**Kick-off: battery backup module for the storage array**

Our array holds fresh writes in volatile memory. When mains fails, it needs power long enough to copy them to flash. We need a plug-in battery backup module that service staff can swap while the array runs. Plan for 50,000 a year and a factory cost of at most US$130.

**Power.** Deliver 1,000 W on the 12 V rail, never below 11.4 V, for two minutes, starting at 35 °C. Recharge from the same rail, drawing at most 150 W. The host's fans move air through the bay from rear to front.

**Bay (fixed).**
- Metal, 64 mm wide, 41.5 mm high and 390 mm deep. The module may stand out at most 40 mm in front.
- Seen from the front, a key 5 wide and 3.5 high runs along the upper left corner for 200 mm from the back. The module must not go in upside down.
- A ledge 3 deep and 8.5 high crosses the back of the floor. Above it is the host's blind-mate connector: four 60 A blades, eight signal pins and two guide pins.
- The right wall has a latch hole 15 long and 6 high, starting 10.5 behind the mouth and centred 24.5 above the floor.

**Handling.** At most 1.25 kg. One hand, no tool, at most 15 N to release. The handle and whatever holds the module must stand a 150 N pull.

**Compliance.** Plastics to UL 94 V-0. Modules ship by air with cells fitted, so UN 38.3 applies. The module must screen the bay's mouth against radio leakage, with earthing contacts on all four bay walls no more than 30 mm apart round the opening.

**Resources.** We have board assembly, battery welding, final assembly, test and a small toolroom. Our regular suppliers cover sheet metal, die casting, machining, extrusion, pressings, moulding, cable harnesses, plating, die-cut materials and catalogue parts.

# The design

**Two minutes of power in a narrow bay**

I size the output at 11.8 V and 92 A, which is 1,085 W and leaves a little over the 1,000 W asked. Current, not energy, sets the pack. A high-power 26650 lithium iron phosphate cell gives 50 A and sags to about 2.9 V. With some 50 W of conversion loss, 1,050 W / (50 A x 2.9 V) = 7.2 cells, so I need eight. They store 8 x 3.3 V x 2.5 Ah = 66 Wh. Smaller 18650 cells of the 30 A class would need 1,050 / (30 x 2.9) = 12.1, so thirteen, with over half as many welds again.

Eight cells as four in series and two abreast would sit near 12 V, but at 2.6 V a cell late in the discharge they give 10.4 V, below the limit. That needs a converter that steps both up and down. All eight in series stay above 20 V, so four plain step-down stages do the work. Run backward, the same stages boost the rail to the 28.8 V of a full pack. That saves a separate charger, which the cost aim would hardly allow.

The cells lie two abreast, 53.2 mm over both, and four long. With the gaps for their joints a row takes 285.8 mm. The body is 390 x 63 x 40.5 mm, so about 74 mm is left behind the cells for the connector and converter. The key helps itself to the empty corner beside a round cell: a rebate 5.5 wide, 4 high and 201.5 long costs no cell room. Turned over, the module presents a full corner to the key and stops.

**A case light enough to carry**

The cells weigh 608 g, and board, connector, heat sink and small parts about 270 g. A case of 0.8 mm steel would add some 540 g, making 1.4 kg. Two millimetres of V-0 PC-ABS adds about 200 g. The bay is already metal, so only its mouth needs a screen.

I split the case lengthwise into two mouldings. A tube with end caps would hide the cell joints, whereas an open lower shell lets me weld them from above. The seam is 25.5 mm up, above both the connector (22.5) and the latch hook (24.4), so the lower shell carries both. The lid's side windows run open to the seam and its mould needs no slides. The lower mould needs one each side, for the lower finger windows and the latch's seats.

**Carrying 50 A without a harness**

One 2 mm board runs under the whole pack and replaces the power and sensing harness. Copper links are soldered to it with the other parts. Each cell end gets a 0.3 x 22 mm nickel-plated copper tab, whose foot is later laser-welded to a link, so no solder heats a cell. At 50 A the tab carries 50 / 6.6 = 7.6 A/mm², acceptable for two minutes: without any cooling the copper warms by under 40 K. A fish-paper ring keeps the positive tab off the can's rim.

Moulded cradles locate the cells, and 3 mm foam under the lid is squeezed to 2.1 mm to hold them down. Ribs in the lid limit their end play to 0.4 mm each way.

The four stage chips lose about 33 W at peak. A 45 mm length of extruded aluminium, 91 g, stores 82 J/K: even in still air 33 W x 120 s / 82 = 48 K, plus the drop across the thermal pads, still to be worked out. Extrusion gives the chip lands, the room over taller parts and the fins in one section. Two M3 screws hold it through brass sleeves, so their clamp load bypasses the plastic. All board losses come to about 55 W, and a 20 K air rise needs 55 / (1.2 x 1,005 x 20) = 2.3 l/s. Both ends are slotted for it, which also gives gas from a failed cell a way out.

**Holding on and letting go**

The handle is a loop 35 mm out, with 26 x 32.5 mm of finger room. Each shell carries one arm and half of the bar, and a screw joins the halves. A separate handle would add a part and its fixings to the front wall.

A latch arm moulded into the case would be cheaper, but a plastic hook is likelier to break, and that would scrap a shell full of welded cells. I use a riveted 0.91 mm spring of 301 stainless with a bent-up hook. Its 25° ramp rides in at the bay's mouth and its square front face holds. An orange tab moulded over the end faces the handle's finger pad, 43 mm across and about 20 mm nearer the case. Drawing the hook clear takes about 7 to 11 N, depending on where the body sits in the bay. The front opening stops the spring at about 14 N, with the hook drawn in 3.7 mm.

**Closing the mouth**

Behind the front wall stands a perforated plate of 0.2 mm stainless spring strip with twelve fingers, four each above and below and two each side. One finger halfway up the right side would meet the latch, so the pairs pass above and below it. The fingers stand 2 mm proud and the 0.5 mm bay gap presses them in 1.5 mm. Both spring parts come from progressive dies, which 50,000 a year pays for.

**Building it**

The spring, with its tab, is riveted into the lower shell, and the shield drops in. The board arrives soldered and tested with its cradles pegged on, and six thread-forming screws clamp cradles and connector to the floor. The connector's two take the mating force past its solder. Then comes the heat sink. Cells go in from the lowest voltage up, each probed for polarity before its feet are welded. The lid closes with four thread-forming screws and the handle screw, all from below. Labels go on last.

**Check against the brief**

- 1,000 W for two minutes from 35 °C: to be tested. I estimate 135 W lost in the cells, and 135 x 120 / 608 J/K = 27 K brings them to 62 °C, under a 70 °C cut-off. At the full 1,085 W the current reaches about 55 A near the end, over the cells' steady 50 A, so that is a peak only. At 2.6 V a cell even 1,000 W takes 1,050 / 20.8 = 50.5 A, which the cell's maker must allow.
- At least 11.4 V: designed for 11.8 V; to be tested under load.
- Recharge under 150 W: planned at 120 W; to be tested.
- Swap while the array runs: not shown; the inrush control isn't drawn yet and has to be designed.
- Bay fit: met across the bay, with 0.5 mm all round the body; fingers and hook spring in. A step of 3.5 x 9 mm clears the ledge. Lengthwise the body fills the bay and the hook has 0.5 mm of play in its hole, so the moulded length is to be tested and the mould corrected to suit. Protrusion: met, 35 mm.
- Upside-down entry blocked: met; the module stops at the key, about half-way in and well short of the connector.
- Mass: to be weighed. The parts drawn come to 1,075 g, which leaves 175 g for the chokes, capacitors and heavy board copper that are not drawn.
- One hand, no tool: met, by a squeeze across 43 mm. At most 15 N: to be tested; I calculate 11 N at worst, pressed at the middle of the tab with no pull on the hook.
- 150 N pull: to be tested. A pull at the middle of the bar puts up to 75 N x 18 mm = 1.35 N·m on its split, which one 2.2 mm screw must hold closed. The screw sits 4.5 mm from the bar's edge and so sees about 300 N. Its hold in the plastic must be calculated before release, and a larger screw fitted if it falls short. The hook and its rivets need the same test.
- Latch life: also to be tested. At the stop, 14 N x 57 mm gives about 980 MPa across the rear of the spring's free length, at the rivet hole, over the 965 MPa at which full-hard strip may yield, even before the hole's notch effect. The spring must be made wider there or stopped sooner.
- Earth contacts: met, 25.2 mm apart at most; radio leakage is to be tested.
- V-0: to be tested. The mouldings' grade must hold the rating down to their 0.9 mm lip, and the foam, labels and insulating rings need proof too.
- UN 38.3: to be tested. A 150 g shock puts 112 N on a cell. The 3 mm ribs at the ends of the rows would see about 130 MPa if they took it alone, so the adhesive beads between cells and cradles must carry most of it. Their size and stiffness need a sum first.
- US$130: not costed. The reversible stages, the board in place of a harness, the slide-free lid mould and the extruded sink serve it.

design.py (build123d, millimetres) builds the pieces and their assembly, and ends with product, the parts list, where each made piece names the folder of its shop programs. Its other words: bodies: what moves as one, the first standing still; joins: how the copies of a body hold; flexible: thin and springy; stops: copies that meet at the end of a range; order: each copy with the way it comes from, and how far; show: about six seconds of the product at work; stands: false if it is held, hung or bolted down; mounted: what a wall, door or bench holds; set: formed after fitting; part_of: the larger machine; limbs: a latch, tab or flap that bends as part of its piece; yearly: how many are made in a year; spec: the ratings, loads, sizes and flows of such a product; tools: tool points with their payload.

FILE: design.py
"""Battery backup module for a storage array. The connector end is x = 0, the handle end is the front."""
from math import cos, radians, sin, sqrt, tan

from build123d import *


LENGTH, WIDTH, HEIGHT, WALL = 390, 63, 40.5, 2
DRAFT, RIB_DRAFT, CORNER_R, EDGE_R = 1, 0.5, 1, 0.5
SEAM, REVEAL = 25.5, 0.4
LIP, LIP_H, LIP_PLAY = 0.9, 2, 0.15  # lapped lip
KEY_L, KEY_W, KEY_H = 201.5, 5.5, 4
STEP_L, STEP_H = 3.5, 9
PANEL_X, PANEL_Y, PANEL_LINE, PANEL_DEPTH = 1.5, 24, 1, 0.4
FRONT_VENTS, FRONT_VENT_Z = ((-22.2, 7), (-12.7, 7), (10.6, 10.8)), (6.5, 35.5)  # y and width of each
REAR_VENT_W, REAR_VENT_Z = 5, (12, 37)
UPPER_VENTS, LOWER_VENTS = range(-21, 22, 7), (-24, 24)  # over the connector and beside it
RIB, RIB_L = 1.2, 12
MID = HEIGHT / 2

# Handle: each shell carries one arm and half of the bar
HANDLE_Y, HANDLE_W, HANDLE_OUT, ARM, BAR = -2, 7, 35, 4, 9
HANDLE_R, LOOP_R, ROOT_R = 5, 2.5, 3
PAD_OUT, PAD_H, PAD_FLARE = 7, 20, 3
ARM_POCKETS, ARM_WALL = ((4.5, 11.5), (12.7, 19.7), (20.9, 25)), 1.6
BAR_X = LENGTH + HANDLE_OUT - BAR / 2

# Shield fingers and their windows
FINGER_X, FINGER_W, FINGER_PROUD = 372, 4, 2
FINGER_Y, FINGER_Z = (-24, -8, 8, 24), (-12.6, 12.6)
WINDOW_L, WINDOW_W, TONGUE_L = 13.5, 6.5, 19
FINGER_LEAN, FINGER_SLOPE, FINGER_R = 8, 35, 1.8
FINGER_RAMP, FINGER_RAMP_L = 25, 5.7  # the flank that meets the bay's mouth is flatter, so that it can't lock
FINGER_DIVE, FINGER_TAIL = 60, 2  # the tip dives into its window
SHIELD_T, SHIELD_R, SKIRT, SHIELD_GAP = 0.2, 1.2, 3.5, 0.15
SHIELD_X = LENGTH - WALL - 0.55  # middle plane of the front plate
SHIELD_HOLE, SHIELD_HOLE_R, SHIELD_PITCH = (3.2, 4.2), 0.5, (3.8, 4.8)
SHIELD_COLUMNS = [y + (k - (n - 1) / 2) * SHIELD_PITCH[0]
                  for y, w in FRONT_VENTS for n in [round(w / SHIELD_PITCH[0])] for k in range(n)]
SHIELD_ROWS = [-11.5 + k * SHIELD_PITCH[1] for k in range(6)]
SHIELD_STOPS = (-16, 16)

# Latch on the far side, measured forward from its root
LATCH_X, LATCH_Z = 346, 15.3
LEAF_T, LEAF_W, LEAF_R, LEAF_CORNER, LEAF_ENDS = 0.91, 9, 3.7, 1, (-31, 59)
RIVETS, RIVET_D, RIVET_HOLE, RIVET_GRIP, RIVET_SEAT = (-25, -3), 3, 3.1, 2.05, 6
HOOK_AT, HOOK_L, HOOK_PROUD, HOOK_RAMP, HOOK_FOOT = 33, 13, 3, 25, 1.7
KEY_HOLES, KEY_HOLE = (50, 55), 2
GRIP_ENDS, GRIP_H, GRIP_T, GRIP_RIBS = (46.5, 60.5), 13, 3.5, (51, 54, 57)
LATCH_SWING = 7.5  # degrees
LATCH_PRELOAD = 0.4  # the straight spring is drawn so far into the front notch's edge, on which it presses
LATCH_ROOM = (LENGTH - LATCH_X) * tan(radians(LATCH_SWING)) + LEAF_T

# Cells, IEC size 26650, all in series: forward along the far row and back along the near one
CELL_D, CELL_L, BUTTON_D, BUTTON_H = 26.2, 65.2, 12, 0.5
CELL_Y, CELL_Z, PACK_X, CELL_GAP, MID_GAP = 13.5, 23.3, 217, 7, 11
ROWS = [PACK_X + side * (MID_GAP / 2 + CELL_L / 2 + k * (CELL_L + CELL_GAP))
        for side, k in ((-1, 1), (-1, 0), (1, 0), (1, 1))]
CELLS = [(x, CELL_Y, 1) for x in ROWS] + [(x, -CELL_Y, -1) for x in ROWS[::-1]]  # x, y, the way of the plus end
TAB_T, TAB_W, TAB_TOP, TAB_CORNER, TAB_R = 0.3, 22, 6, 4, 0.5
FOOT_L, FOOT_W = 3.2, 16  # a tab's foot lies anywhere on its link, and so takes a cell of +-0.5 in length
LINK_L, LINK_W, LINK_T, LINK_R, LINK_OUT = 10, 15, 0.76, 1, 3.8
PACK_ENDS = ROWS[0] - CELL_L / 2, ROWS[-1] + CELL_L / 2
LINK_X = [PACK_ENDS[0] - LINK_OUT + LINK_L / 2, *[(a + b) / 2 for a, b in zip(ROWS, ROWS[1:])],
          PACK_ENDS[1] + LINK_OUT - LINK_L / 2]
STOP_L, STOP_H, STOP_Y, STOP_PLAY = 3, 6.5, 3, 0.4
SENSOR_X, SENSOR_D, SENSOR_L, LEAD_PITCH, LEAD_D, LEAD_HOLE = -28.5, 3, 4, 2.5, 0.4, 0.7
RING_D, RING_HOLE = 25, 13
FOAM_L, FOAM_W, FOAM_T, FOAM_R = 40, 40, 3, 2
CRADLE_W, CRADLE_H, CRADLE_WALL, SADDLE_X, RAIL_H = 52, 9, 2.2, 24, 4
PEG_D, PEG_HOLE, PEG_H, CRADLE_BOSS_H = 2, 2.2, 1.8, 7
PEGS = [(side * SADDLE_X, side * (CRADLE_W - CRADLE_WALL) / 2) for side in (-1, 1)]

# Screws, all driven from below
SCREW_D, SCREW_L, SCREW_HOLE, PILOT = 3, 10, 3.2, 2.4
SEAT, SEAT_HOLE, COUNTERBORE, BOSS_D, TOWER_D = 1.7, 3.7, 6.2, 6, 8.8  # wide holes take up shrinkage
SLEEVE_D, SLEEVE_L = 4.5, 2  # sleeves keep the sink screws' load off the plastic
BAR_BORE, BAR_HOLE, BAR_PILOT, BAR_SEAT = 4.5, 2.4, 1.75, 2.5
TOWERS = [(11.5, -23), (11.5, 23), (PACK_X, 0), (381, 0)]

# Board, converter and connector
BOARD_Z, BOARD_T, BOARD_W, BOARD_ENDS = 5.5, 2, 56, (6.5, 364.7)
BOARD_TOP = BOARD_Z + BOARD_T
TAB_DROP = CELL_Z - BOARD_TOP - LINK_T
SENSOR_H = CELL_Z - BOARD_TOP - sqrt((CELL_D / 2 + SENSOR_D / 2 + 0.03) ** 2 - CELL_Y ** 2)  # it lies on both cells
NECK_X, TOWER_HOLE, RELIEF = 17, 10, 0.8
LAMP_X, LAMP_Y, LAMP_W = 381, SHIELD_COLUMNS[2], 6
PLUG_L, PLUG_W, PLUG_H, PLUG_PILOT_H = 18.5, 34, 15, 8
BLADE_X, BLADE_Y, BLADE_L, BLADE_T, SLOT_W = 15, (-7.5, -2.5, 2.5, 7.5), 7, 0.8, 1.1
SIGNAL_X, SIGNAL_Y, SIGNAL_HOLE = 8.5, (-7, -5, -3, -1, 1, 3, 5, 7), 0.9
STAGE_X, STAGE_Y, STAGE, STAGE_H = (54, 64.5), 12, 6, 1
STAGES = [(x, side * STAGE_Y) for side in (-1, 1) for x in STAGE_X]
THERMAL_L, THERMAL_W, THERMAL_T, THERMAL_R, THERMAL_SQUEEZE = 18, 7, 1, 1, 0.25

SINK_X, SINK_L, SINK_FOOT, SINK_BASE = 46, 45, 6, 14
SINK_GROOVE, SINK_WING, SINK_GAP = 3, 11, STAGE_H + THERMAL_T - THERMAL_SQUEEZE  # room over capacitors, chokes and chips
FINS, FIN_T, FIN_PITCH, FIN_TOP, OUTER_FIN_TOP = 15, 1.4, 3.7, 29.5, 24.5  # the outer fins clear the key rebate
SINK_THREAD, SINK_TAP, SINK_TAP_DRILL, SINK_DRILL, SINK_SCREW_X = 3, 8, 2.5, 10, (-12, 12)
SINK_SCREWS = [(SINK_X + x, 0) for x in SINK_SCREW_X]
CRADLE_SCREWS = [(x, 0) for x in ROWS]
PLUG_SCREWS = [(18.5, -14), (18.5, 14)]  # they lead the mating force into the shell, past the solder
BOARD_SCREWS = SINK_SCREWS + CRADLE_SCREWS + PLUG_SCREWS

# Labels, left blank: length, width, corner radius
LABEL_T = 0.1
RATING_LABEL, NOTICE_LABEL = (71, 45, 2.5), (59, 28, 1)
RATING_AT, NOTICE_AT = (39.5, 0), (105, 8.5)

FROM_BELOW = (Align.CENTER, Align.CENTER, Align.MIN)


def slope(height, angle=DRAFT):
    return abs(height) * tan(radians(angle))


def block(places, length, width, z0, z1, angle=DRAFT, r=0, mode=Mode.ADD):
    """Drafted blocks: length x width at z0, narrowing toward z1."""
    with BuildPart(mode=Mode.PRIVATE) as solid:
        with BuildSketch():
            RectangleRounded(length, width, r) if r else Rectangle(length, width)
        extrude(amount=abs(z1 - z0))
        draft(solid.faces().sort_by(Axis.Z)[1:-1], Plane.XY, angle)
    with Locations(*[(x, y, z0) for x, y in places]):
        add(solid.part, rotation=(0 if z1 > z0 else 180, 0, 0), mode=mode)


def post(places, d, z0, z1, mode=Mode.ADD):
    """Drafted bosses or cored holes: d across at z1, widening toward z0."""
    with Locations(*[(x, y, z0) for x, y in places]):
        Cone(d / 2 + slope(z1 - z0, RIB_DRAFT), d / 2, abs(z1 - z0), rotation=(0 if z1 > z0 else 180, 0, 0),
             align=FROM_BELOW, mode=mode)


def make_loop_opening(top):
    """The room inside the handle's loop, as the shell lies with its floor down."""
    inner = BAR_X - BAR / 2
    with BuildPart() as opening:
        with BuildSketch(Plane.XZ) as side:
            Polygon((LENGTH + 0.05 + slope(SEAM - ARM), ARM), (inner, ARM), (inner + slope(top - ARM), top),
                    (LENGTH + 0.05 + slope(SEAM - ARM) - slope(top - ARM), top), align=None)
            fillet(side.vertices().group_by(Axis.Y)[0].sort_by(Axis.X)[-1], LOOP_R)
        extrude(amount=WIDTH / 2, both=True)
    return opening.part


def make_handle_half(rim):
    """One arm and half of the bar, with the finger pad on the near side and a root on the front wall."""
    near, far, outer = HANDLE_Y - HANDLE_W / 2, HANDLE_Y + HANDLE_W / 2, LENGTH + HANDLE_OUT
    pad_z, root_w = MID - PAD_H / 2, HANDLE_W + 2 * ROOT_R
    with BuildPart() as handle:
        with BuildSketch(Plane.YZ.offset(LENGTH - 1)):
            Polygon((near, 0), (far, 0), (far + slope(MID), MID), (near - PAD_OUT - slope(PAD_H / 2), MID),
                    (near - PAD_OUT, pad_z), (near - PAD_FLARE, pad_z),
                    (near - slope(pad_z - PAD_FLARE), pad_z - PAD_FLARE), align=None)
        extrude(amount=HANDLE_OUT + 2)
        with BuildSketch(Plane.XZ) as side:
            Polygon((LENGTH - 1, 0), (outer - slope(MID), 0), (outer, MID), (LENGTH + 1, MID),
                    (LENGTH + 1, ARM), (LENGTH - 1, ARM), align=None)
            fillet(side.vertices().group_by(Axis.Y)[0].sort_by(Axis.X)[-1], HANDLE_R)
        extrude(amount=WIDTH / 2, both=True, mode=Mode.INTERSECT)
        fillet(handle.edges().filter_by(lambda e: e.center().Y < near - PAD_OUT + 0.1 and e.center().Z < MID - 1
                                        and e.center().X > BAR_X), 0.8)
        with BuildSketch():
            with Locations((LENGTH + 1, HANDLE_Y)):
                Rectangle(2 * ROOT_R - 1, root_w)
            with Locations((LENGTH + ROOT_R + 0.4, HANDLE_Y)), GridLocations(0, root_w - 0.1, 1, 2):
                Circle(ROOT_R, mode=Mode.SUBTRACT)
        extrude(amount=ARM)
        with Locations((LENGTH, HANDLE_Y, ARM)):  # the wall leans back over the arm
            Box(2, root_w, rim - ARM, align=FROM_BELOW)
        add(make_loop_opening(HEIGHT), mode=Mode.SUBTRACT)
        for x0, x1 in ARM_POCKETS:
            block([(LENGTH + (x0 + x1) / 2, HANDLE_Y)], x1 - x0, HANDLE_W - 2 * ARM_WALL, ARM + LOOP_R, ARM_WALL,
                  r=0.6, mode=Mode.SUBTRACT)
        block([(BAR_X + 0.2, near - PAD_OUT / 2 + 0.4)], BAR - 4, PAD_OUT - 3, MID, pad_z + WALL, r=0.6,
              mode=Mode.SUBTRACT)  # the pad is cored
    return handle.part


def make_floor_windows():
    with BuildPart() as windows:
        block([(FINGER_X, y) for y in FINGER_Y], WINDOW_L + 0.1, WINDOW_W + 0.1, WALL, 0)
    return windows.part


def make_trough(rim, vent_z):
    """What both shells share, floor down: walls, finger windows, front vents and half of the handle."""
    with BuildPart() as trough:
        block([(LENGTH / 2, 0)], LENGTH, WIDTH, rim, 0, r=CORNER_R)
        fillet(trough.edges().group_by(Axis.Z)[0], EDGE_R)
        add(make_handle_half(rim))
        block([(LENGTH / 2, 0)], LENGTH - 2 * WALL, WIDTH - 2 * WALL, rim, WALL, r=CORNER_R, mode=Mode.SUBTRACT)
        fillet(trough.edges(Select.LAST).group_by(Axis.Z)[0], EDGE_R)
        add(make_floor_windows(), mode=Mode.SUBTRACT)
        for y, width in FRONT_VENTS:
            block([(LENGTH - 1, y)], 5, width, rim, vent_z, RIB_DRAFT, mode=Mode.SUBTRACT)
        block([(SHIELD_X - SKIRT - 2.2, y) for y in SHIELD_STOPS], 4, RIB, WALL, WALL + 3, RIB_DRAFT)
    return trough.part


def make_rim(depth, inside, z0, z1):
    """A ring along the seam, from so deep in the wall to so far inside it."""
    with BuildPart() as ring:
        with BuildSketch(Plane.XY.offset(z0)), Locations((LENGTH / 2, 0)):
            RectangleRounded(LENGTH - 2 * (WALL - depth), WIDTH - 2 * (WALL - depth), CORNER_R + LIP - depth / 2)
            RectangleRounded(LENGTH - 2 * (WALL + inside), WIDTH - 2 * (WALL + inside), CORNER_R, mode=Mode.SUBTRACT)
        extrude(amount=z1 - z0)
    return ring.part


LATCH_Y = WIDTH / 2 - WALL - slope(SEAM - LATCH_Z)  # the far wall's inner face
SILL = MID + FINGER_Z[1] - WINDOW_W / 2  # lower edge of the upper side windows


def make_side_openings(side):
    """What a side slide forms in the lower shell: the finger window, and on the far side the latch's seats."""
    wall = Plane(origin=(0, side * (WIDTH / 2 - WALL - 1), 0), x_dir=(-side, 0, 0), z_dir=(0, side, 0))
    with BuildPart() as openings:
        with BuildSketch(wall):
            with Locations((-side * FINGER_X, MID + FINGER_Z[0])):
                Rectangle(WINDOW_L, WINDOW_W)
            if side > 0:
                with Locations((-LATCH_X - HOOK_AT + HOOK_L / 2 - 0.2, LATCH_Z + (LEAF_W + LEAF_R + LEAF_T) / 2)):
                    Rectangle(HOOK_L + 1, LEAF_R + LEAF_T + 1)
                with Locations(*[(-LATCH_X - x, LATCH_Z) for x in RIVETS]):
                    Circle(RIVET_HOLE / 2)
        extrude(amount=WALL + 2)
        if side > 0:
            with Locations(*[(LATCH_X + x, LATCH_Y - LEAF_T + RIVET_GRIP, LATCH_Z) for x in RIVETS]):
                Cylinder(RIVET_SEAT / 2, WALL, rotation=(-90, 0, 0), align=FROM_BELOW)
    return openings.part


def make_underside_hollows():
    """The step under the rear end, and the counterbored screw holes."""
    with BuildPart() as hollows:
        with BuildSketch(Plane.XZ):
            Polygon((-1, STEP_H), (-1, 0), (STEP_L + slope(STEP_H), 0), (STEP_L, STEP_H), align=None)
        extrude(amount=WIDTH / 2 + 1, both=True)
        for places, z, seat, hole in ((TOWERS, SEAM, SEAT, SEAT_HOLE), (CRADLE_SCREWS + PLUG_SCREWS, BOARD_Z, SEAT, SEAT_HOLE),
                                      (SINK_SCREWS, BOARD_Z, SLEEVE_L, SLEEVE_D + 0.15)):
            post(places, COUNTERBORE, 0, z - seat)
            post(places, hole, z - seat, z)
        post([(BAR_X, HANDLE_Y)], BAR_BORE, 0, MID - BAR_SEAT)
        post([(BAR_X, HANDLE_Y)], BAR_HOLE, MID - BAR_SEAT, MID)
    return hollows.part


def make_lower_shell():
    top = SEAM + LIP_H
    with BuildPart() as shell:
        add(make_trough(SEAM, FRONT_VENT_Z[0]))
        # The wall behind the rear step
        with BuildSketch(Plane.XZ):
            Polygon((1, STEP_H + WALL), (1, 1), (STEP_L + WALL + slope(STEP_H), 1),
                    (STEP_L + WALL, STEP_H + WALL), align=None)
        extrude(amount=WIDTH / 2 - 1, both=True)
        # Lip, left off at the rear so that the shells may differ in length; tongues that close the upper side windows
        add(make_rim(LIP, 0, SEAM, top))
        with Locations((0, 0, SEAM)):
            Box(4 * WALL, WIDTH, LIP_H, align=FROM_BELOW, mode=Mode.SUBTRACT)
        for side in (-1, 1):
            for z, length, t in ((SEAM, TONGUE_L, WALL), (SILL, WINDOW_L - 0.4, WALL - 0.15)):
                with BuildSketch(Plane.XY.offset(z)), Locations((FINGER_X, side * (WIDTH - WALL) / 2)):
                    Rectangle(length, t)
            loft(ruled=True)
            add(make_side_openings(side), mode=Mode.SUBTRACT)
        # Notches for vents, latch and connector
        for y, width in FRONT_VENTS:
            block([(LENGTH - 1, y)], 5, width + 2 * slope(LIP_H, RIB_DRAFT), top, SEAM, RIB_DRAFT, mode=Mode.SUBTRACT)
        block([(1, y) for y in LOWER_VENTS], 5, REAR_VENT_W, SEAM, REAR_VENT_Z[0], RIB_DRAFT, mode=Mode.SUBTRACT)
        block([(LENGTH - 1, LATCH_Y - (LATCH_ROOM + LATCH_PRELOAD) / 2)], 5,
              LATCH_ROOM - LATCH_PRELOAD + 2 * slope(top - LATCH_Z), top, LATCH_Z - LEAF_W / 2 - 0.6, mode=Mode.SUBTRACT)
        block([(STEP_L, 0)], 10, PLUG_W + 0.8, top, BOARD_TOP - 0.2, RIB_DRAFT, mode=Mode.SUBTRACT)
        # Ribs under the board's edges, between which air passes; screw towers and board bosses
        ribs = [SINK_X] + [x + side * SADDLE_X for x in ROWS for side in (-1, 1)]
        block([(x, side * (WIDTH - WALL - RIB_L) / 2) for x in ribs for side in (-1, 1)], RIB, RIB_L, WALL, BOARD_Z, RIB_DRAFT)
        block([(x, y * 1.2) for x, y in TOWERS[:2]], RIB + 0.2, 5, WALL, SEAM - 2, RIB_DRAFT)
        post(TOWERS, TOWER_D, WALL, SEAM)
        post(BOARD_SCREWS, TOWER_D, WALL, BOARD_Z)
        add(make_underside_hollows(), mode=Mode.SUBTRACT)
    return shell.part


def make_key_rebate():
    with BuildPart() as rebate:
        block([(0, -WIDTH / 2)], 2 * KEY_L, 2 * KEY_W, HEIGHT, HEIGHT - KEY_H)
    return rebate.part


def make_upper_shell():
    rim, roof = SEAM + REVEAL, HEIGHT - WALL
    with BuildPart() as shell:
        add(make_trough(HEIGHT - rim, HEIGHT - FRONT_VENT_Z[1]).mirror(Plane.XY.offset(MID)))
        # Key rebate along the near top edge
        block([((KEY_L + WALL + 1) / 2, (KEY_W + WALL + 1 - WIDTH) / 2)], KEY_L + WALL - 1, KEY_W + WALL - 1,
              HEIGHT - 1, HEIGHT - KEY_H - WALL)
        add(make_key_rebate(), mode=Mode.SUBTRACT)
        # Outline of the label panel
        with BuildSketch(Plane.XY.offset(HEIGHT)):
            with Locations((PANEL_X, 0)):
                Rectangle(FINGER_X - PANEL_X, 2 * PANEL_Y, align=(Align.MIN, Align.CENTER))
            with Locations((PANEL_X + PANEL_LINE, 0)):
                Rectangle(FINGER_X, 2 * (PANEL_Y - PANEL_LINE), align=(Align.MIN, Align.CENTER), mode=Mode.SUBTRACT)
        extrude(amount=-PANEL_DEPTH, mode=Mode.SUBTRACT)
        # Seat of the lip, side windows open to the seam, rear vents
        add(make_rim(LIP + LIP_PLAY, 1, rim, SEAM + LIP_H + LIP_PLAY), mode=Mode.SUBTRACT)
        with BuildSketch(Plane.XZ), Locations((FINGER_X, 0)):
            half = [(TONGUE_L / 2 + 0.2, SEAM), (WINDOW_L / 2 + 0.1, SILL), (WINDOW_L / 2, SILL + WINDOW_W)]
            Polygon(*half, *[(-x, z) for x, z in half[::-1]], align=None)
        extrude(amount=WIDTH, both=True, mode=Mode.SUBTRACT)
        block([(1, y) for y in UPPER_VENTS], 5, REAR_VENT_W, rim, REAR_VENT_Z[1], RIB_DRAFT, mode=Mode.SUBTRACT)
        # End stops of the cells, and screw bosses
        stops = [(x, b - a - CELL_L - 2 * STOP_PLAY) for x, a, b in zip(LINK_X[1:], ROWS, ROWS[1:])]
        stops += [(x + way * (STOP_L / 2 + STOP_PLAY), STOP_L) for x, way in zip(PACK_ENDS, (-1, 1))]
        for x, length in stops:
            block([(x, y + dy) for y in (-CELL_Y, CELL_Y) for dy in (-STOP_Y, STOP_Y)], length, RIB, roof, roof - STOP_H, RIB_DRAFT)
        post(TOWERS, BOSS_D, roof, SEAM)
        post(TOWERS, PILOT - 0.1, SEAM, roof, mode=Mode.SUBTRACT)
        post([(BAR_X, HANDLE_Y)], BAR_PILOT - 0.25, MID, HEIGHT - 3, mode=Mode.SUBTRACT)
    return shell.part


def finger_steps():
    """A finger from the edge of the plate: (bend angle, inside radius, straight run after it); inward is positive."""
    angles = (90 - FINGER_LEAN, FINGER_LEAN - FINGER_SLOPE, FINGER_SLOPE + FINGER_RAMP, FINGER_DIVE - FINGER_RAMP)
    radii = (SHIELD_R, FINGER_R, FINGER_R, FINGER_R)
    crown = (FINGER_R + SHIELD_T / 2) * (cos(radians(FINGER_SLOPE - FINGER_RAMP) / 2) / cos(radians(angles[2]) / 2) - 1)
    flank = (WALL + FINGER_PROUD + SHIELD_GAP - SHIELD_T + crown) / sin(radians(FINGER_SLOPE))
    stem = (SHIELD_X - FINGER_X - flank * cos(radians(FINGER_SLOPE))) / cos(radians(FINGER_LEAN))
    cut = [(r + SHIELD_T / 2) * tan(radians(abs(a) / 2)) for a, r in zip(angles, radii)] + [0]
    runs = (stem, flank, FINGER_RAMP_L, FINGER_TAIL)
    steps = [(angles[k], radii[k], run - cut[k] - cut[k + 1]) for k, run in enumerate(runs)]
    return steps, SHIELD_GAP + stem * sin(radians(FINGER_LEAN)) + cut[0]


FINGER_STEPS, FINGER_INSET = finger_steps()
PLATE_Y, PLATE_Z = WIDTH / 2 - WALL - slope(SEAM - 5.5) - FINGER_INSET, MID - WALL - FINGER_INSET

SKIRT_RUN = SKIRT - SHIELD_R - SHIELD_T / 2
LATCH_NOTCH = (LATCH_Y - LATCH_ROOM - 0.3, LATCH_Z - MID, LEAF_W + 1.2)  # inner edge, middle, height


def make_strip(steps, t, width):
    """Bent strip that leaves the origin along +y and curls toward -x, its middle plane at z = 0."""
    with BuildPart() as strip:
        with BuildSketch():
            with BuildLine():
                at, way = Vector(0, 0), Vector(0, 1)
                for angle, r, run in steps:
                    arc = JernArc(at, way, r + t / 2, angle)
                    way = arc % 1
                    at = Line(arc @ 1, arc @ 1 + way * run) @ 1
            trace(line_width=t)
        extrude(amount=width / 2, both=True)
    return strip.part


def make_finger_shield():
    """A perforated plate with twelve fingers, which stand free until the bay presses them in. Its skirts clear the tower."""
    finger = make_strip(FINGER_STEPS, SHIELD_T, FINGER_W)
    skirt = make_strip([(*FINGER_STEPS[0][:2], SKIRT_RUN)], SHIELD_T, FINGER_Y[1] - FINGER_Y[0])
    with BuildPart() as shield:
        with BuildSketch(Plane.YZ):
            Rectangle(2 * PLATE_Y, 2 * PLATE_Z)
            with Locations(*[(y, z) for y in SHIELD_COLUMNS for z in SHIELD_ROWS]):
                RectangleRounded(*SHIELD_HOLE, SHIELD_HOLE_R, mode=Mode.SUBTRACT)
            with Locations(LATCH_NOTCH[:2]):
                RectangleRounded(10, LATCH_NOTCH[2], 0.5, align=(Align.MIN, Align.CENTER), mode=Mode.SUBTRACT)
        extrude(amount=SHIELD_T / 2, both=True)
        for turn, edge, places in ((0, PLATE_Y, FINGER_Z), (90, PLATE_Z, FINGER_Y),
                                   (180, PLATE_Y, FINGER_Z), (270, PLATE_Z, FINGER_Y)):
            with Locations(Rot(turn, 0, 0)):
                with Locations(*[(0, edge, place) for place in places]):
                    add(finger)
                if places is FINGER_Y:
                    with Locations((0, edge, sum(places[:2]) / 2), (0, edge, sum(places[2:]) / 2)):
                        add(skirt)
    return shield.part


HOOK_H = WALL + HOOK_PROUD
RAMP_L = (HOOK_H - HOOK_FOOT) / tan(radians(HOOK_RAMP))


def make_latch_spring():
    """The face that lies on the wall is y = 0."""
    with BuildPart() as hook:
        with Locations(Location((HOOK_AT - HOOK_L / 2, -LEAF_T / 2, LEAF_W / 2), (90, -90, 0))):
            add(make_strip([(-90, LEAF_R, HOOK_H - LEAF_R)], LEAF_T, HOOK_L).mirror(Plane.YZ))
        with BuildSketch():
            back = HOOK_AT - HOOK_L
            Polygon((back, HOOK_FOOT), (back + RAMP_L, HOOK_H), (back, HOOK_H), align=None)
        extrude(amount=LEAF_W * 2, mode=Mode.SUBTRACT)
    with BuildPart() as leaf:
        with BuildSketch(Plane.XZ):
            with Locations((sum(LEAF_ENDS) / 2, 0)):
                RectangleRounded(LEAF_ENDS[1] - LEAF_ENDS[0], LEAF_W, LEAF_CORNER)
            with Locations(*[(x, 0) for x in RIVETS]):
                Circle(RIVET_HOLE / 2, mode=Mode.SUBTRACT)
            with Locations(*[(x, 0) for x in KEY_HOLES]):
                Circle(KEY_HOLE / 2, mode=Mode.SUBTRACT)
        extrude(amount=LEAF_T)
        add(hook.part)
    return leaf.part


def make_release_tab():
    """Moulded over the end of the latch spring, and through its two holes."""
    with BuildPart() as tab:
        with BuildSketch(Plane.XZ.offset(LEAF_T / 2)), Locations((sum(GRIP_ENDS) / 2, 0)):
            RectangleRounded(GRIP_ENDS[1] - GRIP_ENDS[0], GRIP_H, 2)
        extrude(amount=GRIP_T / 2, both=True)
        fillet(tab.faces().filter_by(Axis.Y).edges(), 0.6)
        with Locations(*[(x, (GRIP_T - LEAF_T) / 2, 0) for x in GRIP_RIBS]):
            Cylinder(0.5, GRIP_H - 4)
        add(make_latch_spring(), mode=Mode.SUBTRACT)
    return tab.part


def make_cell_cradle():
    with BuildPart() as cradle:
        block([(-SADDLE_X, 0), (SADDLE_X, 0)], CRADLE_WALL, CRADLE_W, 0, CRADLE_H, RIB_DRAFT)
        block([(0, PEGS[0][1]), (0, 0), (0, PEGS[1][1])], 2 * SADDLE_X, CRADLE_WALL - 0.2, 0, RAIL_H, RIB_DRAFT)
        post([(0, 0)], BOSS_D, 0, CRADLE_BOSS_H)
        post([(0, 0)], PILOT - 0.1, 0, CRADLE_BOSS_H, mode=Mode.SUBTRACT)
        post(PEGS, PEG_D - 0.1, 0, -PEG_H)
        with Locations((0, -CELL_Y, CELL_Z - BOARD_TOP), (0, CELL_Y, CELL_Z - BOARD_TOP)):
            Cylinder(CELL_D / 2 + 0.03, CELL_L, rotation=(0, 90, 0), mode=Mode.SUBTRACT)
    return cradle.part


def make_cell_tab():
    """Thin nickel-plated copper. It lies on the cell's end, x = 0, and its foot turns away from the cell."""
    knee, heel = -TAB_DROP + TAB_R + TAB_T, TAB_R + TAB_T
    with BuildPart() as tab:
        with BuildSketch(Plane.YZ) as leg:
            with Locations((0, (TAB_TOP + knee) / 2)):
                Rectangle(TAB_W, TAB_TOP - knee)
            fillet(leg.vertices().group_by(Axis.Y)[-1], TAB_CORNER)
        extrude(amount=TAB_T)
        revolve(tab.faces().sort_by(Axis.Z)[0], Axis((heel, 0, knee), (0, -1, 0)), 90)
        with BuildSketch(Plane.XY.offset(-TAB_DROP)):
            Polygon((heel, -TAB_W / 2), (FOOT_L, -FOOT_W / 2), (FOOT_L, FOOT_W / 2), (heel, TAB_W / 2), align=None)
        extrude(amount=TAB_T)
    return tab.part


def make_insulating_ring():
    with BuildPart() as ring:
        with BuildSketch():
            Circle(RING_D / 2)
            Circle(RING_HOLE / 2, mode=Mode.SUBTRACT)
        extrude(amount=BUTTON_H)
    return ring.part


def make_pad(length, width, r, t):
    with BuildPart() as pad:
        with BuildSketch():
            RectangleRounded(length, width, r)
        extrude(amount=t)
    return pad.part


def make_cell_link():
    """Soldered to the board with its other parts; the tabs' feet are welded onto it later, so no solder heats a cell."""
    return make_pad(LINK_L, LINK_W, LINK_R, LINK_T)


def make_foam_pad():
    return make_pad(FOAM_L, FOAM_W, FOAM_R, FOAM_T)


def make_thermal_pad():
    return make_pad(THERMAL_L, THERMAL_W, THERMAL_R, THERMAL_T)


def make_rating_label():
    return make_pad(*RATING_LABEL, LABEL_T)


def make_notice_label():
    return make_pad(*NOTICE_LABEL, LABEL_T)


def sink_section():
    """A foot along the middle, a land over each row of chips, wings over the chokes, and fins."""
    inner, outer, edge = STAGE_Y - THERMAL_W / 2, STAGE_Y + THERMAL_W / 2, (FIN_PITCH * (FINS - 1) + FIN_T) / 2
    with BuildSketch() as section:
        half = [(SINK_FOOT / 2, 0), (SINK_FOOT / 2, SINK_GROOVE), (inner, SINK_GROOVE), (inner, SINK_GAP), (outer, SINK_GAP),
                (outer, SINK_WING), (edge, SINK_WING), (edge, SINK_BASE)]
        Polygon(*half, *[(-y, z) for y, z in half[::-1]], align=None)
        for count, pitch, top in ((FINS - 2, FIN_PITCH, FIN_TOP), (2, 2 * edge - FIN_T, OUTER_FIN_TOP)):
            with Locations((0, (SINK_BASE + top) / 2)), GridLocations(pitch, 0, count, 1):
                Rectangle(FIN_T, top - SINK_BASE)
    return section.sketch


def make_heat_sink():
    with BuildPart() as sink:
        with BuildSketch(Plane.YZ):
            add(sink_section())
        extrude(amount=SINK_L / 2, both=True)
        with Locations(*[(x, 0, 0) for x in SINK_SCREW_X]):
            Cylinder(SINK_THREAD / 2, SINK_TAP, align=FROM_BELOW, mode=Mode.SUBTRACT)
            Cylinder(SINK_TAP_DRILL / 2, SINK_DRILL, align=FROM_BELOW, mode=Mode.SUBTRACT)
    return sink.part


def board_outline():
    """A neck between the rear towers, a tongue for the fault lamp, and a relief to pass the rivets."""
    (rear, front), half, neck, tail = BOARD_ENDS, BOARD_W / 2, PLUG_W / 2 + 0.5, LATCH_X + LEAF_ENDS[0]
    with BuildSketch() as outline:
        Polygon((rear, -neck), (NECK_X, -neck), (NECK_X, -half), (front, -half), (front, LAMP_Y - LAMP_W / 2),
                (LAMP_X, LAMP_Y - LAMP_W / 2), (LAMP_X, LAMP_Y + LAMP_W / 2), (front, LAMP_Y + LAMP_W / 2),
                (front, half - RELIEF), (tail + 2, half - RELIEF), (tail, half), (NECK_X, half), (NECK_X, neck), (rear, neck),
                align=None)
        fillet(outline.vertices(), 1)
        with Locations(TOWERS[2]):
            Circle(TOWER_HOLE / 2, mode=Mode.SUBTRACT)
    return outline.sketch


def make_board():
    with BuildPart() as board:
        with BuildSketch():
            add(board_outline())
            with Locations(*BOARD_SCREWS):
                Circle(SCREW_HOLE / 2, mode=Mode.SUBTRACT)
            with Locations(*CRADLE_SCREWS), Locations(*PEGS):
                Circle(PEG_HOLE / 2, mode=Mode.SUBTRACT)
            with Locations(*[(x + SENSOR_X, 0) for x in ROWS]), GridLocations(LEAD_PITCH, 0, 2, 1):
                Circle(LEAD_HOLE / 2, mode=Mode.SUBTRACT)
            with Locations(*[(BLADE_X, y) for y in BLADE_Y]):
                SlotOverall(BLADE_L + 0.6, SLOT_W, mode=Mode.SUBTRACT)
            with Locations(*[(SIGNAL_X, y) for y in SIGNAL_Y]):
                Circle(SIGNAL_HOLE / 2, mode=Mode.SUBTRACT)
        extrude(amount=BOARD_T)
    return board.part


def make_cell():
    """The plus end is +z."""
    with BuildPart() as cell:
        with Locations((0, 0, -BUTTON_H / 2)):
            Cylinder(CELL_D / 2, CELL_L - BUTTON_H)
        fillet(cell.edges().filter_by(GeomType.CIRCLE), 0.5)
        Cylinder(BUTTON_D / 2, CELL_L)
    return cell.part


def make_thermistor():
    """A bead on two leads, which stand in the board at z = 0."""
    with BuildPart() as sensor:
        with Locations((0, 0, SENSOR_H)):
            Cylinder(SENSOR_D / 2, SENSOR_L, rotation=(0, 90, 0))
        fillet(sensor.edges().filter_by(GeomType.CIRCLE), 0.4)
        with Locations((0, 0, -BOARD_T - 1)), GridLocations(LEAD_PITCH, 0, 2, 1):
            Cylinder(LEAD_D / 2, SENSOR_H + BOARD_T + 1, align=FROM_BELOW)
    return sensor.part


def make_connector():
    """Receptacle for the host's four blades, eight small pins and two guide pins; its face is x = 0."""
    with BuildPart() as plug:
        Box(PLUG_L, PLUG_W, PLUG_H, align=(Align.MIN, Align.CENTER, Align.MIN))
        with BuildSketch(Plane.YZ):
            with Locations(*[(y, 6) for y in BLADE_Y]):
                Rectangle(1.8, 8.5)
            with Locations(*[(y, PLUG_H - 2.5) for y in SIGNAL_Y]):
                Rectangle(1, 1)
        extrude(amount=9, mode=Mode.SUBTRACT)
        with Locations(Plane.YZ.reverse()), GridLocations(PLUG_W - 7, 0, 2, 1), Locations((0, -PLUG_H / 2)):
            CounterSinkHole(1.5, 3, 12)
        with Locations(*[(x - STEP_L, y, 0) for x, y in PLUG_SCREWS]):
            Cylinder(PILOT / 2, PLUG_PILOT_H, align=FROM_BELOW, mode=Mode.SUBTRACT)
        with Locations(*[(BLADE_X - STEP_L, y, -BOARD_T - 1) for y in BLADE_Y]):
            Box(BLADE_L, BLADE_T, BOARD_T + 1, align=FROM_BELOW)
        with Locations(*[(SIGNAL_X - STEP_L, y, -BOARD_T - 1) for y in SIGNAL_Y]):
            Cylinder(SIGNAL_HOLE / 2 - 0.12, BOARD_T + 1, align=FROM_BELOW)
    return plug.part


def make_power_stage():
    return make_pad(STAGE, STAGE, 0.1, STAGE_H)


def make_screw(d, length, head_d, head_h, tip):
    """Pan head with a cross recess; the shank points to -z."""
    with BuildPart() as screw:
        Cylinder(head_d / 2, head_h, align=FROM_BELOW)
        fillet(screw.edges().sort_by(Axis.Z)[-1], head_h * 0.45)
        with Locations((0, 0, head_h)), PolarLocations(0, 2, 0, 180):
            Box(d, d / 4, head_h, mode=Mode.SUBTRACT)
        with Locations(Rot(180, 0, 0)):
            Cylinder(d / 2, length - tip, align=FROM_BELOW)
            with Locations((0, 0, length - tip)):
                Cone(d / 2, d / 2 - tip / 2, tip, align=FROM_BELOW)
    return screw.part


def make_sleeve():
    with BuildPart() as sleeve:
        Cylinder(SLEEVE_D / 2, SLEEVE_L, align=FROM_BELOW)
        Hole(SCREW_HOLE / 2)
    return sleeve.part


def make_rivet():
    """As set: the flat head lies sunk in the plastic, and the hollow end is rolled over the spring at z = 0."""
    with BuildPart() as rivet:
        Cylinder(2.25, 0.6, align=FROM_BELOW)
        fillet(rivet.edges().sort_by(Axis.Z)[-1], 0.4)
        with Locations((0, 0, -RIVET_GRIP - 0.8)):
            Cylinder(2.75, 0.8, align=FROM_BELOW)
            Cylinder(RIVET_D / 2, RIVET_GRIP + 0.8, align=FROM_BELOW)
        Cylinder(0.85, 1.2, mode=Mode.SUBTRACT)
    return rivet.part


def at(x=0, y=0, z=0, turn=(0, 0, 0)):
    """A place measured from the underside of the case, which stands on its lower fingers."""
    return Location((x, y, z + FINGER_PROUD), turn)


def point(x, y, z):
    return [x, y, z + FINGER_PROUD]


if __name__ == "__main__":
    latch = at(LATCH_X, LATCH_Y, LATCH_Z, (-DRAFT, 0, 0))
    cells = [at(x, y, CELL_Z, (0, 90 * way, 0)) for x, y, way in CELLS]
    tabs = [at(x + end * CELL_L / 2, y, CELL_Z, (0, 0, 90 - 90 * end)) for x, y, way in CELLS for end in (-way, way)]
    upward = (180, 0, 0)
    cell, tab, ring, cradle = make_cell(), make_cell_tab(), make_insulating_ring(), make_cell_cradle()
    foam, stage, rivet, sleeve = make_foam_pad(), make_power_stage(), make_rivet(), make_sleeve()
    link, thermistor, thermal_pad = make_cell_link(), make_thermistor(), make_thermal_pad()
    case_screw, sink_screw = make_screw(SCREW_D, SCREW_L, 5.3, 2.1, 0.3), make_screw(SINK_THREAD, 10, 5.6, 2.4, 0.4)
    assembly = Compound(children=[
        at() * make_lower_shell(),  # Lower shell-1
        at() * make_upper_shell(),  # Upper shell-1
        at(SHIELD_X, 0, MID) * make_finger_shield(),  # Finger shield-1
        latch * make_latch_spring(),  # Latch spring-1
        latch * make_release_tab(),  # Release tab-1
        *[latch * Location((x, -LEAF_T, 0), (90, 0, 0)) * rivet for x in RIVETS],  # Rivet
        at(z=BOARD_Z) * make_board(),  # Board-1
        at(STEP_L, 0, BOARD_TOP) * make_connector(),  # Connector-1
        *[at(x, y, BOARD_TOP) * stage for x, y in STAGES],  # Power stage
        *[at(x, y, BOARD_TOP) * link for y, way in ((CELL_Y, 1), (-CELL_Y, -1)) for x in LINK_X[::way]],  # Cell link
        *[at(x + SENSOR_X, 0, BOARD_TOP) * thermistor for x in ROWS],  # Thermistor
        *[at(sum(STAGE_X) / 2, y, BOARD_TOP + SINK_GAP - THERMAL_T) * thermal_pad for y in (-STAGE_Y, STAGE_Y)],  # Thermal pad
        at(SINK_X, 0, BOARD_TOP) * make_heat_sink(),  # Heat sink-1
        *[at(x, 0, BOARD_TOP) * cradle for x in ROWS],  # Cell cradle
        *[place * cell for place in cells],  # Cell
        *[place * Pos(0, 0, CELL_L / 2 - BUTTON_H) * ring for place in cells],  # Insulating ring
        *[place * tab for place in tabs],  # Cell tab
        *[at(x, 0, HEIGHT - WALL - FOAM_T) * foam for x in ROWS],  # Foam pad
        *[at(x, y, SEAM - SEAT, upward) * case_screw for x, y in TOWERS],  # Tapping screw
        *[at(x, y, BOARD_Z - SEAT, upward) * case_screw for x, y in CRADLE_SCREWS + PLUG_SCREWS],  # Tapping screw
        *[at(x, y, BOARD_Z - SLEEVE_L) * sleeve for x, y in SINK_SCREWS],  # Sleeve
        *[at(x, y, BOARD_Z - SLEEVE_L, upward) * sink_screw for x, y in SINK_SCREWS],  # Sink screw
        at(BAR_X, HANDLE_Y, MID - BAR_SEAT, upward) * make_screw(2.2, 9.5, 4.2, 1.8, 1.8),  # Handle screw-1
        at(*RATING_AT, HEIGHT) * make_rating_label(),  # Rating label-1
        at(*NOTICE_AT, HEIGHT) * make_notice_label(),  # Notice label-1
    ])


def copies(name, count, first=1):
    return [f"{name}-{k}" for k in range(first, first + count)]


BLACK, SPRING, UP, DOWN = "#23292c plastic", "stainless spring steel 301", [0, 0, 1], [0, 0, -1]
SOLDERED = ["Connector-1"] + copies("Power stage", 4) + copies("Cell link", 10) + copies("Thermistor", 4)
product = {
    "name": "Storage array battery backup module",
    "yearly": 50000,
    "part_of": "storage array",
    "stands": False,
    "mounted": ["Lower shell-1"],
    "pieces": {
        "Lower shell": {"folder": "lower_shell", "material": "PC-ABS V0", "finish": BLACK},
        "Upper shell": {"folder": "upper_shell", "material": "PC-ABS V0", "finish": BLACK},
        "Finger shield": {"folder": "finger_shield", "material": SPRING, "finish": "stainless steel", "flexible": True},
        "Latch spring": {"folder": "latch_spring", "material": SPRING, "finish": "stainless steel", "flexible": True},
        "Release tab": {"folder": "release_tab", "material": "PC-ABS V0", "finish": "#e2703a plastic"},
        "Board": {"folder": "board", "material": "FR4", "finish": "green plastic"},
        "Heat sink": {"folder": "heat_sink", "material": "aluminium 6063-T6", "finish": "aluminium"},
        "Thermal pad": {"folder": "thermal_pad", "material": "silicone", "finish": "#8fa6c4 rubber"},
        "Cell cradle": {"folder": "cell_cradle", "material": "PC-ABS V0", "finish": BLACK},
        "Cell tab": {"folder": "cell_tab", "material": "copper", "finish": "nickel"},
        "Cell link": {"folder": "cell_link", "material": "copper", "finish": "nickel"},
        "Insulating ring": {"folder": "insulating_ring", "material": "card", "finish": "#4f6b5c card"},
        "Foam pad": {"folder": "foam_pad", "material": "foam", "finish": "dark grey foam"},
        "Rating label": {"folder": "rating_label", "material": "PET", "finish": "#dde2e8 plastic"},
        "Notice label": {"folder": "notice_label", "material": "PET", "finish": "white plastic"},
        "Cell": {"bought": "LiFePO4 cell 26650 3.3 V 2.5 Ah 50 A", "material": "nickel-plated steel",
                 "finish": "#3f9b57 plastic", "grams": 76},
        "Thermistor": {"bought": "NTC thermistor 10k, epoxy bead 3 x 4, radial leads", "finish": "black plastic", "grams": 0.1},
        "Connector": {"bought": "blind-mate power connector, right angle, 4 x 60 A blades, 8 signal contacts, 2 screw holes",
                      "finish": "black plastic", "grams": 22},
        "Power stage": {"bought": "synchronous power stage chip 6 x 6, 40 V 25 A, 8.2 W", "finish": "black plastic",
                        "grams": 0.1},
        "Tapping screw": {"bought": "thread-forming screw for plastics 3 x 10, pan head, blunt end", "finish": "zinc steel",
                          "threads": [{"male": True, "d": SCREW_D, "pitch": -1.34, "from": [0, 0, 0], "to": [0, 0, -SCREW_L]}]},
        "Handle screw": {"bought": "TAPPING 2.2x9.5"},
        "Sink screw": {"bought": "ISO7045 M3x10"},  # with a thread-locking patch
        "Sleeve": {"bought": "brass spacer 4.5 x 3.2 x 2", "finish": "brass", "grams": 0.1},
        "Rivet": {"bought": "semi-tubular rivet 3 x 4, flat head 5.5 x 0.8", "finish": "zinc steel", "grams": 0.3,
                  "set": True},
    },
    "bodies": {"case": ["Lower shell-1"]},
    "joins": [
        ["Release tab-1", "Latch spring-1", "overmould"],
        *[[rivet, "Latch spring-1", "stake"] for rivet in copies("Rivet", 2)],
        *[[part, "Board-1", "solder"] for part in SOLDERED],
        # The pads stick by their own tack and are then squeezed
        *[[pad, "Heat sink-1", "glue"] for pad in copies("Thermal pad", 2)],
        *[[f"Insulating ring-{k}", f"Cell-{k}", "glue"] for k in range(1, 9)],
        *[[f"Cell tab-{k}", f"Cell-{(k + 1) // 2}", "weld"] for k in range(1, 17)],  # laser spots, clear of the ring
        *[[f"Cell tab-{k}", f"Cell link-{k // 2 + 1 + (k > 8)}", "weld"] for k in range(1, 17)],  # laser spots, from above
        *[[f"Cell-{k}", f"Thermistor-{min(k, 9 - k)}", "glue"] for k in range(1, 9)],  # heat-conducting adhesive
        *[[f"Cell-{k}", f"Cell cradle-{min(k, 9 - k)}", "glue"] for k in range(1, 9)],  # a bead of elastic adhesive
        *[[foam, "Upper shell-1", "glue"] for foam in copies("Foam pad", 4)],
        ["Rating label-1", "Upper shell-1", "glue"],
        ["Notice label-1", "Upper shell-1", "glue"],
    ],
    "limbs": [{"name": "latch", "of": "Latch spring-1", "with": ["Release tab-1"],
               "box": [[0, -2, -LEAF_W], [LEAF_ENDS[1] + 1, HOOK_H + 1, 2 * LEAF_W]],
               "at": point(LATCH_X, LATCH_Y - LEAF_T / 2, LATCH_Z), "axis": DOWN, "range": [0, LATCH_SWING]}],
    "stops": [{"joint": "latch", "at": LATCH_SWING, "between": ["latch", "Lower shell-1"]}],

    "order": [
        {"put": ["Lower shell-1"]},
        {"put": ["Latch spring-1", "Release tab-1"], "path": [[0, -HOOK_H - 0.2, 0], [0, 0, 30]]},
        {"put": copies("Rivet", 2), "from": [0, 1, 0], "travel": 10},
        {"put": ["Finger shield-1"], "from": UP, "travel": 45},  # with its side fingers sprung in
        {"group": "board", "steps": [
            {"put": ["Board-1"]},
            {"put": SOLDERED, "from": UP, "travel": 15},
            {"put": copies("Cell cradle", 4), "from": UP, "travel": 15}]},
        {"put": ["@board"], "from": UP, "travel": 45},
        {"put": copies("Tapping screw", 6, 5), "from": DOWN, "travel": 20},
        {"group": "sink", "steps": [{"put": ["Heat sink-1"]}, {"put": copies("Thermal pad", 2), "from": DOWN, "travel": 10}]},
        {"put": ["@sink"], "from": UP, "travel": 35},
        {"put": copies("Sleeve", 2), "from": DOWN, "travel": 10},
        {"put": copies("Sink screw", 2), "from": DOWN, "travel": 20},
        # The cells come last, from the lowest voltage up; each is probed for its polarity before its feet are welded
        *[{"group": f"cell {k}", "steps": [
            {"put": [f"Cell-{k}"]},
            {"put": [f"Insulating ring-{k}"], "from": [way, 0, 0], "travel": 10},
            {"put": [f"Cell tab-{2 * k}"], "from": [way, 0, 0], "travel": 10},
            {"put": [f"Cell tab-{2 * k - 1}"], "from": [-way, 0, 0], "travel": 10}]}
          for k, (_, _, way) in enumerate(CELLS, 1)],
        *[{"put": [f"@cell {k}"], "from": UP, "travel": 40} for k in range(1, 9)],
        {"group": "lid", "steps": [{"put": ["Upper shell-1"]}, {"put": copies("Foam pad", 4), "from": DOWN, "travel": 20}]},
        {"put": ["@lid"], "from": UP, "travel": 30},
        {"put": copies("Tapping screw", 4) + ["Handle screw-1"], "from": DOWN, "travel": 40},
        {"put": ["Rating label-1", "Notice label-1"], "from": UP, "travel": 10},
    ],
    "show": [{"light": True, "seconds": 1.5}, {"move": {"latch": LATCH_SWING}, "seconds": 1.2},
             {"move": {"latch": 0}, "seconds": 0.8}, {"move": {"latch": LATCH_SWING}, "seconds": 1.2},
             {"move": {"latch": 0}, "seconds": 0.8}, {"light": False, "seconds": 0.5}],
    "spec": {
        "size": [LENGTH + HANDLE_OUT, WIDTH + FINGER_PROUD + HOOK_PROUD, HEIGHT + 2 * FINGER_PROUD],
        "grams": 1075, "volts": 12, "watts": 1085,
        "swap": {"pull": [1, 0, 0], "grip": "Lower shell-1", "release": "latch", "tools": False},
        # The loss of converter, breaker and board in a backup; the cells store their own, and their thermistors limit it
        "air": {"in": [-1, 0, 0], "watts": 55, "rise": 20},
        "amps": {"Cell tab-1": 50, "Cell tab-16": 50, "Cell link-2": 50},
        "loads": [{"on": "Lower shell-1", "newtons": 150, "way": [1, 0, 0], "at": point(BAR_X - BAR / 2, HANDLE_Y, MID - 2)}],
    },
}
